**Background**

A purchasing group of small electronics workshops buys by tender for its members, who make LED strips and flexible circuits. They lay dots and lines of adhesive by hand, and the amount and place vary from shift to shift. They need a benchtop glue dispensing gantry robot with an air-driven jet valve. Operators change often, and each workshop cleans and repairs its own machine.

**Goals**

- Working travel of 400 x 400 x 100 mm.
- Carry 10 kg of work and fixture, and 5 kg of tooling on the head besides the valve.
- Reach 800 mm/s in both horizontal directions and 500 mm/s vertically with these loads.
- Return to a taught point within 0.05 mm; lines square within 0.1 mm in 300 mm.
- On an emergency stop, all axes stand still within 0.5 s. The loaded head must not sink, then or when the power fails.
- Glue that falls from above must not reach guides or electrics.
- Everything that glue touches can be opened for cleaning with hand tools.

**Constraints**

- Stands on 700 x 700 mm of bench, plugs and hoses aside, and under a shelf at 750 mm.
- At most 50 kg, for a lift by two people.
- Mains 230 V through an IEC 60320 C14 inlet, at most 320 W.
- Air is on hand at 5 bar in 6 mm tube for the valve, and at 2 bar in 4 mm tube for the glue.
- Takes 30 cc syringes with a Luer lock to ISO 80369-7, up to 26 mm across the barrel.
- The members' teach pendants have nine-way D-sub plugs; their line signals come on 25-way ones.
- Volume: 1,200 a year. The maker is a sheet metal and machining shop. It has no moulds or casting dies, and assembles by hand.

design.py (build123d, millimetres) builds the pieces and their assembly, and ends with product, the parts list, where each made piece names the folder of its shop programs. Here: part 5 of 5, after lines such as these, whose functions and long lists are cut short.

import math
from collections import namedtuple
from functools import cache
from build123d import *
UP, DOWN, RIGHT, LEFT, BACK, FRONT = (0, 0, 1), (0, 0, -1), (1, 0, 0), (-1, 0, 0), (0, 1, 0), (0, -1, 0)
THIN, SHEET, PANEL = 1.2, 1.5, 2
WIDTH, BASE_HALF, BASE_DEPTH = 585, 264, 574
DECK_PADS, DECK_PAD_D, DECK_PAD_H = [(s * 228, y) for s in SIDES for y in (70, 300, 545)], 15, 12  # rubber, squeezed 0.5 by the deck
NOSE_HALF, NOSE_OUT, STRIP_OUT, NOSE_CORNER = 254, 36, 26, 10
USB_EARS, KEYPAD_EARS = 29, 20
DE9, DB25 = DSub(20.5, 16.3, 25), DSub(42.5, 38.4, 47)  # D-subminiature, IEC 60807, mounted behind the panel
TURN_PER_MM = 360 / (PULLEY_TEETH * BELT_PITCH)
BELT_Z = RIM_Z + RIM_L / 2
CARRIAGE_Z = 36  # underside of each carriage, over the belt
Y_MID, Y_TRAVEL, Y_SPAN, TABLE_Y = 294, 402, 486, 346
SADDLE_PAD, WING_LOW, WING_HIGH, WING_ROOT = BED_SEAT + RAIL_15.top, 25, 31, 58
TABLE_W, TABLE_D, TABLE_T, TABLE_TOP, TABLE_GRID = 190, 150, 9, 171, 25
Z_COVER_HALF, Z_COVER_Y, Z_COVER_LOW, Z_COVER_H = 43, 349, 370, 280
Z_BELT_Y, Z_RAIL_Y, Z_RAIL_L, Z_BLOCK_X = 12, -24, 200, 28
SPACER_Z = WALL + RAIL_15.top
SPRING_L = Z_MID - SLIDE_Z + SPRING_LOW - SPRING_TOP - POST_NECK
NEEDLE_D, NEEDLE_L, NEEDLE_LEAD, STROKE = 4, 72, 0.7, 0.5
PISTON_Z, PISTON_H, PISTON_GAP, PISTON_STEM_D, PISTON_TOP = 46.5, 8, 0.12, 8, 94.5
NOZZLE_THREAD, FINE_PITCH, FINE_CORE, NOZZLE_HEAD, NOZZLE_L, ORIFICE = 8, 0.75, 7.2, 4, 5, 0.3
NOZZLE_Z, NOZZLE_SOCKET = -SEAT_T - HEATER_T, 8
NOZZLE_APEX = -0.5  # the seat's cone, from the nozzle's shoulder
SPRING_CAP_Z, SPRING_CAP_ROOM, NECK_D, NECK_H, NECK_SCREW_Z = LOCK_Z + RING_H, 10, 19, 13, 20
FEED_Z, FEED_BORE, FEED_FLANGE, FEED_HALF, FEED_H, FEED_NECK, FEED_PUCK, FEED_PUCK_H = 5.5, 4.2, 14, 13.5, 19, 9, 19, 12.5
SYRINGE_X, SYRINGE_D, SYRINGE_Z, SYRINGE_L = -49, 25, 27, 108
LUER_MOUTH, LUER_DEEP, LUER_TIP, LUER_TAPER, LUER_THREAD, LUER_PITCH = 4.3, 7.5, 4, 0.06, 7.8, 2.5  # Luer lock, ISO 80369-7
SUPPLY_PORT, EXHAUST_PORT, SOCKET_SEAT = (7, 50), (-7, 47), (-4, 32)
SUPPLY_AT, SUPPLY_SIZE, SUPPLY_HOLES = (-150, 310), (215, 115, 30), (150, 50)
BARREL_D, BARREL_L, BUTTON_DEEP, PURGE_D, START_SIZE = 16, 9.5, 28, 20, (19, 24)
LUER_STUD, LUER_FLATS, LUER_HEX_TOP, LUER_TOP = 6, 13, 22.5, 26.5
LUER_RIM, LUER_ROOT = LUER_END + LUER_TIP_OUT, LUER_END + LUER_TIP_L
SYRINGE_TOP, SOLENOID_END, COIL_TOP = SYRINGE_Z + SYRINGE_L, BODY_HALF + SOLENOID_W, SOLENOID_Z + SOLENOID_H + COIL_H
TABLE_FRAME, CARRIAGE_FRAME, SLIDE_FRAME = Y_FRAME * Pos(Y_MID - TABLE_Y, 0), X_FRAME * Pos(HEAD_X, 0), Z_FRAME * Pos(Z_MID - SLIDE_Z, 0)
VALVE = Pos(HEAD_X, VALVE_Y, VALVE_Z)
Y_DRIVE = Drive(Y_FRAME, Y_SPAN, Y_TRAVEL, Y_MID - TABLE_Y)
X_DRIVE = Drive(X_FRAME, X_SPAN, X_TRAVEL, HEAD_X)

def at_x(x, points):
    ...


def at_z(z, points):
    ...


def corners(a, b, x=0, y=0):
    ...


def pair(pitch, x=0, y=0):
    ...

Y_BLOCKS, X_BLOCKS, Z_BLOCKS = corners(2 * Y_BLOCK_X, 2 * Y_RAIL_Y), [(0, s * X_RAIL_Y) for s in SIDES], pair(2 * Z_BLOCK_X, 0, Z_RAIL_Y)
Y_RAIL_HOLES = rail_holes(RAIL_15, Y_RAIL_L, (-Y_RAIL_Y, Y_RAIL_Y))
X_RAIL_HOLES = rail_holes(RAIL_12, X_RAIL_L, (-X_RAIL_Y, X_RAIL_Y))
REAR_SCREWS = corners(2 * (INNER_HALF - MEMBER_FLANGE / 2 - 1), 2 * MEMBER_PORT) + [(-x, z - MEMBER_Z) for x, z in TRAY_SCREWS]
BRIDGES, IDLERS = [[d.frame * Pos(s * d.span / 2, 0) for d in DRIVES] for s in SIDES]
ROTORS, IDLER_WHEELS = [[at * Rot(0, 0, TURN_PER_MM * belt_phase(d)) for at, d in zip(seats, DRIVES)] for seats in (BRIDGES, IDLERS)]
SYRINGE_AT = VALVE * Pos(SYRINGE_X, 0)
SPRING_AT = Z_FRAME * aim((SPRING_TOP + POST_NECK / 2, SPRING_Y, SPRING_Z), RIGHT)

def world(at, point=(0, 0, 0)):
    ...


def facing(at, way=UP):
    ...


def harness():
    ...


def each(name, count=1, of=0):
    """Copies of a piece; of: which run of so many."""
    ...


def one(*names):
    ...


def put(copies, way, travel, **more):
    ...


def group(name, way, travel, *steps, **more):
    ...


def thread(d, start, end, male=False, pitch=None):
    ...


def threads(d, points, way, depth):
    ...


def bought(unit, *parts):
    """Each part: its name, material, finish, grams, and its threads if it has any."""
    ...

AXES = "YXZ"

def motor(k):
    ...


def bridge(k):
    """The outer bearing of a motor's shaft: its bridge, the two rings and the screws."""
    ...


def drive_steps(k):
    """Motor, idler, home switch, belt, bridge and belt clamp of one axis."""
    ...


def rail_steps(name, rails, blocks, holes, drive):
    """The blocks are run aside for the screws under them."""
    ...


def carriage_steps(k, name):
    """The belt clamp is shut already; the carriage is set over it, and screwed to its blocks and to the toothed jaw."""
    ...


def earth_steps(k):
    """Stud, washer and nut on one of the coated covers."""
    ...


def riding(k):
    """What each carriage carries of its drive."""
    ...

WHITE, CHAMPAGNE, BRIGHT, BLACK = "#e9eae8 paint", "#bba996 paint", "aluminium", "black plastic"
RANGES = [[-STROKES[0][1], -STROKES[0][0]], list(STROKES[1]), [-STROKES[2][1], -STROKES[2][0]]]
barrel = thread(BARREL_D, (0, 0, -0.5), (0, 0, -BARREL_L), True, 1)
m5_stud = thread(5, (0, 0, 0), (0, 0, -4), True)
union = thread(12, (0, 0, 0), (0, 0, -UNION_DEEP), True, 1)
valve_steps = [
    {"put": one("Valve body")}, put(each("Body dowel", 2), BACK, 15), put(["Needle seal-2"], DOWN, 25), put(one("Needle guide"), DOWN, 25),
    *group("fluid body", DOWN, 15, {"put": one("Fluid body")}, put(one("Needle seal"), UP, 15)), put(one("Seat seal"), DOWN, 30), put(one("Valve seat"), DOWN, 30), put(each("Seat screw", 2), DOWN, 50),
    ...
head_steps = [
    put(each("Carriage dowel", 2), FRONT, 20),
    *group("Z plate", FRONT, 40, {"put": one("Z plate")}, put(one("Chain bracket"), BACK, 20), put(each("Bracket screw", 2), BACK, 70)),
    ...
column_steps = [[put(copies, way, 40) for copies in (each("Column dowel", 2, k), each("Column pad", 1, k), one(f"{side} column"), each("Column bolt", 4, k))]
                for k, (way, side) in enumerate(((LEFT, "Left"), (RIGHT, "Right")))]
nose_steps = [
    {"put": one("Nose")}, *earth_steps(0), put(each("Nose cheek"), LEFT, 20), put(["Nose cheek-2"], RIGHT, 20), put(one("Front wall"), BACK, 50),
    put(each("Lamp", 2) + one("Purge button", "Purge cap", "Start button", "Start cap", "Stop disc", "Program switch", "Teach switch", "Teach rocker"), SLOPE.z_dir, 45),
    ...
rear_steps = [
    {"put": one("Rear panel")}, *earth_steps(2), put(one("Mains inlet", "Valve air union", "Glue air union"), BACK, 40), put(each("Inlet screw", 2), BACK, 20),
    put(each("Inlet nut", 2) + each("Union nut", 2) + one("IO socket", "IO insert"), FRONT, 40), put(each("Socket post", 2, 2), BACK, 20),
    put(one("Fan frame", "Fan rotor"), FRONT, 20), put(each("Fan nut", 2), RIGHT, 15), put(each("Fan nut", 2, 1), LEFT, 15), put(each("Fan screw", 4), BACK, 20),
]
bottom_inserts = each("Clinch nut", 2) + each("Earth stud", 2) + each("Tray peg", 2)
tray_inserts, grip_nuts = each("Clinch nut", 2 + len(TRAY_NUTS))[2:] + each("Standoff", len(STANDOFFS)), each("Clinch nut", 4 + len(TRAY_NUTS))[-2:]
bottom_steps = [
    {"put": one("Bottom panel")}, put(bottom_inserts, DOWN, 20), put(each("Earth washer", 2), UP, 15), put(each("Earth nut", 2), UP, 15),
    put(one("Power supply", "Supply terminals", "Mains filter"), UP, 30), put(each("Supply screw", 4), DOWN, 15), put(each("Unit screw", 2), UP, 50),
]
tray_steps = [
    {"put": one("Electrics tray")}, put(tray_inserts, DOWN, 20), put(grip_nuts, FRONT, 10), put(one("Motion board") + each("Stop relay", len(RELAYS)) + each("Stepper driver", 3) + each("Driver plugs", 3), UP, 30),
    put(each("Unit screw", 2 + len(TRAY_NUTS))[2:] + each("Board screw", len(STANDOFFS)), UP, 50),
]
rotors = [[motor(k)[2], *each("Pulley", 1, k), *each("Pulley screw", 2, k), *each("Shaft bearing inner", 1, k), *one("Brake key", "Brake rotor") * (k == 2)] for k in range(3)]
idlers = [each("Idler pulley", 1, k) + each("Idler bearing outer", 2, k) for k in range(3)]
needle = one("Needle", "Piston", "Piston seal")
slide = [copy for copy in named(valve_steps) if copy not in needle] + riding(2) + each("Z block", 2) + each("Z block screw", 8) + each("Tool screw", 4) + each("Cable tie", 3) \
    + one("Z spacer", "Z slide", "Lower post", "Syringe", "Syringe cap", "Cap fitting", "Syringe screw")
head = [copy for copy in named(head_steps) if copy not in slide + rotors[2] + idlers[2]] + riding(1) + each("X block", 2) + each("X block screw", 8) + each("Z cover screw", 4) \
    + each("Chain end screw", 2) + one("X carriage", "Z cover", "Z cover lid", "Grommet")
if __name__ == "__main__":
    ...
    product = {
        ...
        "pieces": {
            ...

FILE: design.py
            **bought("push button 16 mm, rectangular, green, momentary, 3 A", ("Start button", "PA6", BLACK, 6.5, barrel), ("Start cap", "PC", "#11875a plastic", 2)),
            **bought("emergency stop for a 16 mm hole, mushroom head 30, turn to release, 2 NC, 3 A", ("Emergency stop", "PA6", BLACK, 10, barrel), ("Emergency stop head", "PA6", "#e01b2c plastic", 6)),
            **bought("emergency stop disc 40 mm, for a 16 mm hole", ("Stop disc", "PVC", "#f2cf12 plastic", 1.1)),
            **bought("fixing ring M16 x 1", ("Button nut", "PA6", "grey plastic", 0.5, thread(BARREL_D, (0, 0, 0), (0, 0, 4), False, 1))),
            **bought("push-wheel switch, two digits, BCD, snap-in", ("Program switch", "PA6", BLACK, 11)),
            **bought("rocker switch, snap-in 19.2 x 13, 1-pole, 6 A", ("Teach switch", "PA6", BLACK, 3.2), ("Teach rocker", "PC", "#d8142c plastic", 1.1)),
            **bought("mains rocker switch with lamp, snap-in 19.2 x 13, 1-pole, 6 A, 250 V", ("Power switch", "PA6", BLACK, 3.2), ("Power rocker", "PC", "#d8142c plastic", 1.1)),
            **bought("USB A panel socket with two M3 inserts", ("USB socket", "PVC", "dark grey plastic", 8, *threads(3, at_z(-SHEET, pair(USB_EARS)), UP, 5))),
            **bought("mini-DIN panel socket, 6 ways, with two M3 inserts", ("Keypad socket", "PVC", BLACK, 6, *threads(3, at_z(-SHEET, pair(KEYPAD_EARS)), UP, 5))),
            **bought("D-sub socket, 9 ways, with M3 clinch nuts", ("Serial socket", "steel", "nickel", 5, *threads(3, at_z(0, pair(DE9.pitch)), UP, 5)), ("Serial insert", "PBT", "#2a5f9e plastic", 2)),
            **bought("D-sub socket, 25 ways, with M3 clinch nuts", ("IO socket", "steel", "nickel", 8, *threads(3, at_z(0, pair(DB25.pitch)), UP, 5)), ("IO insert", "PBT", "#2a5f9e plastic", 5)),
            **bought("D-sub jack post M3 x 6", ("Socket post", "brass", "nickel", 1, thread(3, (0, 0, 0), (0, 0, -6), True))),
            **bought("IEC 60320 C14 mains inlet with a 4 A fuse in its drawer, screwed flange, 250 V", ("Mains inlet", "PA6", BLACK, 18)),
            **bought("axial fan 60 x 60 x 25, 24 V, 38 m3/h", ("Fan frame", "PBT", BLACK, 37.7), ("Fan rotor", "PBT", "dark grey plastic", 26)),
            **bought("push-in bulkhead union M12 x 1, 6 mm tube, 10 bar", ("Valve air union", "brass", "nickel", 18, union)),
            **bought("push-in bulkhead union M12 x 1, 4 mm tube, 10 bar", ("Glue air union", "brass", "nickel", 20, union)),
            **bought("panel nut M12 x 1", ("Union nut", "brass", "nickel", 2, thread(12, (0, 0, 0), (0, 0, 4), False, 1))),
            **bought("switching power supply 24 V 350 W, 14.6 A, case 215 x 115 x 30 with a barrier strip", ("Power supply", "aluminium", BRIGHT, 735, *threads(4, at_z(0, corners(*SUPPLY_HOLES)), DOWN, 4)), ("Supply terminals", "PBT", BLACK, 25)),
            **bought("microstep driver 20 to 50 V, 4.2 A, 118 x 75.5 x 34", ("Stepper driver", "aluminium", "black paint", 240), ("Driver plugs", "PA6", "green plastic", 20)),
            **bought("mains filter 250 V, 6 A, flange mount", ("Mains filter", "steel", "nickel", 70)),
            **bought("power relay, 24 V coil, 30 A contact of silver tin oxide for 200 A inrush, flange mount", ("Stop relay", "PC", "grey plastic", 40)),
            **bought("carbide jet nozzle 0.3 mm, M8 x 0.75", ("Nozzle", "tungsten carbide", "steel", 4, thread(NOZZLE_THREAD, (0, 0, 0), (0, 0, NOZZLE_L), True, FINE_PITCH))),
            **bought("cartridge heater 4 x 22, 24 V 20 W, with thermistor and thermal fuse", ("Cartridge heater", "stainless steel", "stainless steel", 1.6)),
            **bought("Luer-lock adapter, female, ISO 80369-7, M5", ("Luer adapter", "stainless steel 316", "stainless steel", 12, thread(5, (0, 0, FEED_PUCK_H), (0, 0, FEED_PUCK_H - LUER_STUD), True),
                                                                    thread(LUER_THREAD, (0, 0, LUER_TOP), (0, 0, LUER_HEX_TOP), True, LUER_PITCH))),
            **bought("dispensing syringe 30 cc, amber, Luer lock", ("Syringe", "PP", "#a52a22 plastic", 10, thread(LUER_THREAD, (0, 0, LUER_RIM), (0, 0, LUER_ROOT), False, LUER_PITCH))),
            **bought("syringe adapter 30 cc, with a fitting for 4 mm tube", ("Syringe cap", "POM", "#f0c419 plastic", 14), ("Cap fitting", "PP", "#e4e4de plastic", 0.6)),
            **bought("fast 3/2 solenoid valve, 24 V 5 W, M5 ports, 7 bar", ("Solenoid valve", "aluminium", BRIGHT, 120, *threads(5, at_x(SOLENOID_END, (SUPPLY_PORT, EXHAUST_PORT, SOCKET_SEAT)), RIGHT, 6)),
                     ("Solenoid coil", "copper and steel in PBT", BLACK, 130), ("Solenoid cap", "PBT", "#d9d9d6 plastic", 12)),
            **bought("push-in elbow M5, 6 mm tube, swivelling, 10 bar", ("Air elbow", "PBT", BLACK, 6.6, m5_stud)),
            **bought("exhaust throttle with silencer, M5", ("Exhaust throttle", "brass", "nickel", 15, m5_stud), ("Throttle knob", "POM", BLACK, 1.5)),
            **bought("junction socket, 4 ways, with an M5 stud", ("Heater socket", "PA6", BLACK, 5, m5_stud)),
        },
        "bodies": {
            "frame": one("Frame plate"),
            "table": one("Y saddle", "Table") + each("Y block", 4) + each("Y block screw", 16) + each("Table screw", 4) + each("Table dowel", 2) + riding(0),
            "head": head,
            "slide": slide,
            "needle": needle,
            **{f"{axis} rotor": rotors[k] for k, axis in enumerate(AXES)},
            **{f"{axis} idler": idlers[k] for k, axis in enumerate(AXES)},
        },
        # The screws of motors, pulleys, bridges, brake, idlers, jaws, rails, blocks and spring posts go in with medium thread locker, which is listed as no join
        "joins": [
            *[[a, b, "weld"] for a, b in (("Nose-1", "Front wall-1"), ("Nose-1", "Nose cheek-1"), ("Nose-1", "Nose cheek-2"), ("Z cover-1", "Z cover lid-1"))],
            *[[stud, cover, "weld"] for stud, cover in zip(each("Weld stud", 3), one("Nose", "Shell", "Rear panel"))],
            *[[pin, holder, "press"] for pins, holder in (
                (each("Bed dowel", 2), "Frame plate-1"), (each("Table dowel", 2), "Y saddle-1"), (each("Carriage dowel", 2), "X carriage-1"),
                (each("Column dowel", 2), "Side member-1"), (each("Column dowel", 2, 1), "Side member-2"),
                (each("Beam dowel", 4), "Beam-1"), (each("Body dowel", 2), "Valve body-1"), (each("Tool dowel", 4), "Tool block-1"),
                (bottom_inserts, "Bottom panel-1"), (tray_inserts + grip_nuts, "Electrics tray-1"),
                (one("Needle"), "Piston-1")) for pin in pins],
            ["Syringe cap-1", "Syringe-1", "press"],  # a bayonet under the wings, with an O-ring in the barrel
            *[[f"Idler pin-{k}", f"Idler block-{k}", "press"] for k in (1, 2, 3)],
            *[[copy, f"Idler pulley-{k + 1}", "press"] for k in range(3) for copy in each("Idler bearing outer", 2, k)],
            *[[f"Shaft bearing outer-{k + 1}", *bridge(k)[0], "press"] for k in range(3)],
            *[[copy, "Nose-1", "snap"] for copy in one("Program switch", "Teach switch", "Power switch")],
            ["Grommet-1", "Z cover lid-1", "snap"],
            ["Cartridge heater-1", "Heater block-1", "glue"],  # heat-conducting cement
        ],
        "joints": [
            {"name": "Y", "type": "slide", "on": "frame", "moves": "table", "at": list(world(TABLE_FRAME, (0, 0, SADDLE_PAD))), "axis": BACK, "range": RANGES[0]},
            {"name": "X", "type": "slide", "on": "frame", "moves": "head", "at": list(world(CARRIAGE_FRAME, (0, 0, CARRIAGE_Z))), "axis": RIGHT, "range": RANGES[1]},
            {"name": "Z", "type": "slide", "on": "head", "moves": "slide", "at": list(world(SLIDE_FRAME, (0, Z_RAIL_Y, SPACER_Z))), "axis": UP, "range": RANGES[2]},
            {"name": "needle", "type": "slide", "on": "slide", "moves": "needle", "at": list(world(VALVE, (0, 0, PISTON_Z))), "axis": UP, "range": [0, STROKE]},
            *[{"name": f"{axis} {wheel}", "type": "hinge", "on": "head" if axis == "Z" else "frame", "moves": f"{axis} {wheel}", "at": list(world(at, (0, 0, BELT_Z))), "axis": list(facing(at))}
              for wheel, seats in (("rotor", ROTORS), ("idler", IDLERS)) for axis, at in zip(AXES, seats)],
        ],
        "stops": [
            *[{"joint": axis, "at": at, "between": [carriage, copy]} for axis, ends, carriage, buffers in zip(
                AXES, RANGES, one("Y saddle", "X carriage", "Z spacer"), (("Buffer-1", "Buffer-3"), ("Buffer-7", "Buffer-5"), ("Z buffer-2", "Z buffer-1"))) for at, copy in zip(ends, buffers)],
            {"joint": "needle", "at": 0, "between": one("Needle", "Nozzle")},
            {"joint": "needle", "at": STROKE, "between": one("Piston", "Stroke knob")},
        ],
        "couples": [
            *[{"follows": f"{axis} rotor", "drive": axis, "ratio": sign * TURN_PER_MM, "between": [f"Pulley-{k + 1}", f"Toothed jaw-{k + 1}"], "belt": f"{axis} belt-1"} for k, (axis, sign) in enumerate(zip(AXES, (-1, 1, -1)))],
            *[{"follows": f"{axis} idler", "drive": f"{axis} rotor", "between": [f"Idler pulley-{k + 1}", f"Pulley-{k + 1}"], "belt": f"{axis} belt-1"} for k, axis in enumerate(AXES)],
        ],
        "springs": [
            {"copy": "Balance spring-1", "from": ["head", list(world(SPRING_AT))], "to": ["slide", list(world(SPRING_AT, (0, 0, SPRING_L)))]},
            {"copy": "Valve spring-1", "from": ["needle", list(world(VALVE, (0, 0, PISTON_Z + PISTON_H)))], "to": ["slide", list(world(VALVE, (0, 0, SPRING_CAP_Z + SPRING_CAP_ROOM)))]},
        ],
        "slings": [["Cable chain-1", "frame", "head"]],  # it rolls along the beam and never comes taut
        # Half the holding torque is rated, on the pulley's radius of 9.55; the needle's piston has 188 mm2 at 5 bar
        "drives": [
            {"joint": "Y", "by": motor(0)[1:], "rated": 63, "peak": 125, "speed": 800},
            {"joint": "X", "by": motor(1)[1:], "rated": 63, "peak": 125, "speed": 800},
            {"joint": "Z", "by": motor(2)[1:], "rated": 99, "peak": 199, "speed": 500, "brake": True},
            {"joint": "needle", "by": one("Valve body", "Piston"), "rated": 94, "peak": 94, "speed": 200},
        ],
        "tools": [{"on": "Nozzle-1", "at": list(world(VALVE, (0, 0, NOZZLE_Z - NOZZLE_HEAD))), "payload_kg": 5}, {"on": "Table-1", "at": [0, TABLE_Y, TABLE_TOP], "payload_kg": 10}],
        "carries": [{"on": ["Table-1"], "newtons": 98}],

        # Mains, 110 or 230 V, 320 W: fused inlet, filter, power rocker in the live core, supply. Earth: inlet, its own stud, bottom panel, second stud; from there to supply, nose, shell and rear panel.
        # 24 V, 14.6 A from the supply: to the motion board (2 A), and through the contacts of two stop relays in series to three drivers (4.2 A peak each).
        # 5 V, 0.5 A and 3.3 V, 0.2 A are made on the board, for the drivers' inputs, USB, pendant, keypad and controller.
        # Y, X and Z motors, 2.8 A: Y and X from their drivers by a 4.5 mm cable, Z by two pairs of 0.5 mm2; each driver has step, direction and enable from the board.
        # Three home switches, purge, start, teach and program switches: inputs of the board, each by its own lead. The run lamp is an output; power lamp and fan hang on its 24 V.
        # The emergency stop's first contact feeds the relays' coils, the Z brake, the valve and the heater; its second is an input. Capacitors keep the relays in for 0.3 s, in which the axes
        # are braked under power (0.15 s from full speed). Relays and brake have an output each and come back only on Start, which first closes each relay alone; a fifth core in the relays' plug senses the drivers' rail for a weld in the other.
        # Z brake, 24 V 0.38 A, shut without current: by its own lead through the chain. The axes have no encoders.
        # Solenoid, 5 W, and heater, 20 W with its thermistor: switched on the board, through the chain. Air: 5 bar in the blue hose, 2 bar in the pale tube.
        # The board's plugs are of three series, so that no 24 V socket takes a 5 V lead: JST XH for 5 V and signals, JST XA for 24 V, Molex SL for valve, heater and brake. The stop's plug is the only XA of four ways.
        "cables": harness(),
        "order": [
            {"put": one("Frame plate")}, put(each("Side member", 2), DOWN, 40), put(each("Frame screw", 8) + each("Bed dowel", 2) + each("Deck pad", len(DECK_PADS)), UP, 30),
            put(one("Y bed"), UP, 30), put(each("Bed screw", 6), UP, 40), *rail_steps("Y", 2, Y_BLOCKS, Y_RAIL_HOLES, Y_DRIVE), *drive_steps(0),
            *column_steps[0],
            *group("beam", RIGHT, 15, {"put": one("Beam")}, put(each("Beam dowel", 2), LEFT, 15), put(each("Beam dowel", 2, 1), RIGHT, 15),
                   *drive_steps(1), *rail_steps("X", 2, X_BLOCKS, X_RAIL_HOLES, X_DRIVE), *carriage_steps(1, "X carriage"),
                   *[step for k in range(2) for step in group(f"beam end {k + 1}", FRONT, 50, {"put": each("Beam bar", 1, k)}, put(each("Buffer", 2, 2 + k), (2 * k - 1, 0, 0), 20))],
                   put(each("Bar screw", 4), FRONT, 40), put(one("Beam cover"), FRONT, 30), put(each("Beam cover screw", 4), FRONT, 20), put(one("Motor hood"), BACK, 70), put(each("Hood screw", 4), BACK, 20)),
            put(each("Beam bolt", 4), LEFT, 45), *column_steps[1], put(each("Beam bolt", 4, 1), RIGHT, 45), put(each("Column cap", 2), UP, 15), put(each("Column cap screw", 4), UP, 15),
            # X is now squared to Y within 0.05 in 300: the side members are shifted in the play of the frame screws, which are then tightened. The shell goes in under the beam, and down over them
            {"group": "shell", "steps": [{"put": one("Shell")}, *earth_steps(1)]}, {"put": ["@shell"], "path": [[0, 0, 140], [0, -600, 0]]},
            put(["Shell screw-1"], LEFT, 20), put(["Shell screw-2"], RIGHT, 20), *carriage_steps(0, "Y saddle"),
            *[step for k in range(2) for step in group(f"Y end {k + 1}", UP, 40, {"put": each("Y end block", 1, k)}, put(each("Buffer", 2, k), (0, 1 - 2 * k, 0), 20))],
            put(each("End block screw", 4), UP, 40), put(one("Y cover"), UP, 40), put(each("Y cover screw", 4) + each("Table dowel", 2), UP, 20), put(one("Table"), UP, 20), put(each("Table screw", 4), UP, 20),
            *group("nose", FRONT, 60, *nose_steps), put(each("Nose screw", 2), RIGHT, 15), put(each("Nose screw", 2, 1), LEFT, 15),
            *head_steps,
            {"put": one("Cable chain"), "in_place": "threaded"},  # laid on the beam with its cables in it
            put(each("Chain screw", 2) + each("Chain end screw", 2), UP, 25),
            *group("Z cover", UP, 300, {"put": one("Z cover")}, put(one("Z cover lid"), UP, 20)), put(one("Grommet"), DOWN, 40),
            put(each("Z cover screw", 2), LEFT, 15), put(each("Z cover screw", 2, 1), RIGHT, 15),
            *group("valve", FRONT, 60, *valve_steps), put(each("Tool screw", 4), BACK, 30),
            put(one("Syringe"), UP, 60), put(one("Syringe screw"), LEFT, 15),
            put(one("Syringe cap", "Cap fitting"), UP, 25, turn={"at": list(world(SYRINGE_AT)), "axis": UP, "angle": 90}), {"put": each("Cable tie", 3), "in_place": "tied"},
            *group("bottom", DOWN, 70, *bottom_steps), put(each("Bottom screw", 4) + each("Foot", 4) + each("Foot washer", 4), DOWN, 20), put(each("Foot screw", 4), DOWN, 30),
            *group("tray", BACK, 520, *tray_steps), *group("rear", BACK, 50, *rear_steps), put(each("Rear screw", len(REAR_SCREWS)), BACK, 20),
        ],
        "show": [
            {"move": {"Y": -240, "X": -170, "Z": 30}, "seconds": 0.9},
            {"move": {"Y": 20, "X": -65}, "seconds": 0.9},
            {"move": {"Z": -60}, "seconds": 0.5},
            *[{"move": {**move, "needle": STROKE * (k % 2 == 0)}, "seconds": 0.55} for k, move in enumerate(({"X": 80}, {"Y": -80}, {"X": -65}, {"Y": 20}))],
            {"move": {"Z": 30}, "seconds": 0.4},
            {"move": {"Y": -240, "X": 190}, "seconds": 0.8},
            {"move": {"Y": 0, "X": 0, "Z": 0}, "seconds": 0.7},
        ],
        "spec": {
            "size": [WIDTH, BASE_DEPTH + NOSE_OUT, Z_COVER_LOW + Z_COVER_H], "grams": 41000, "volts": 230, "watts": 320, "hot": {"Cartridge heater-1": 80},
            "flows": [{"of": "glue", "bar": 2, "in": list(world(SYRINGE_AT, (0, 0, SYRINGE_Z + 20))), "out": list(world(VALVE, (0, 0, NOZZLE_Z + NOZZLE_APEX + 0.3))),
                       "open": {"needle": STROKE}, "shut": {"needle": 0}, "bore": ORIFICE}],
            "loads": [{"on": "Table-1", "newtons": 98, "way": DOWN}, {"on": "Tool block-1", "newtons": 49, "way": DOWN}],
        },
    }
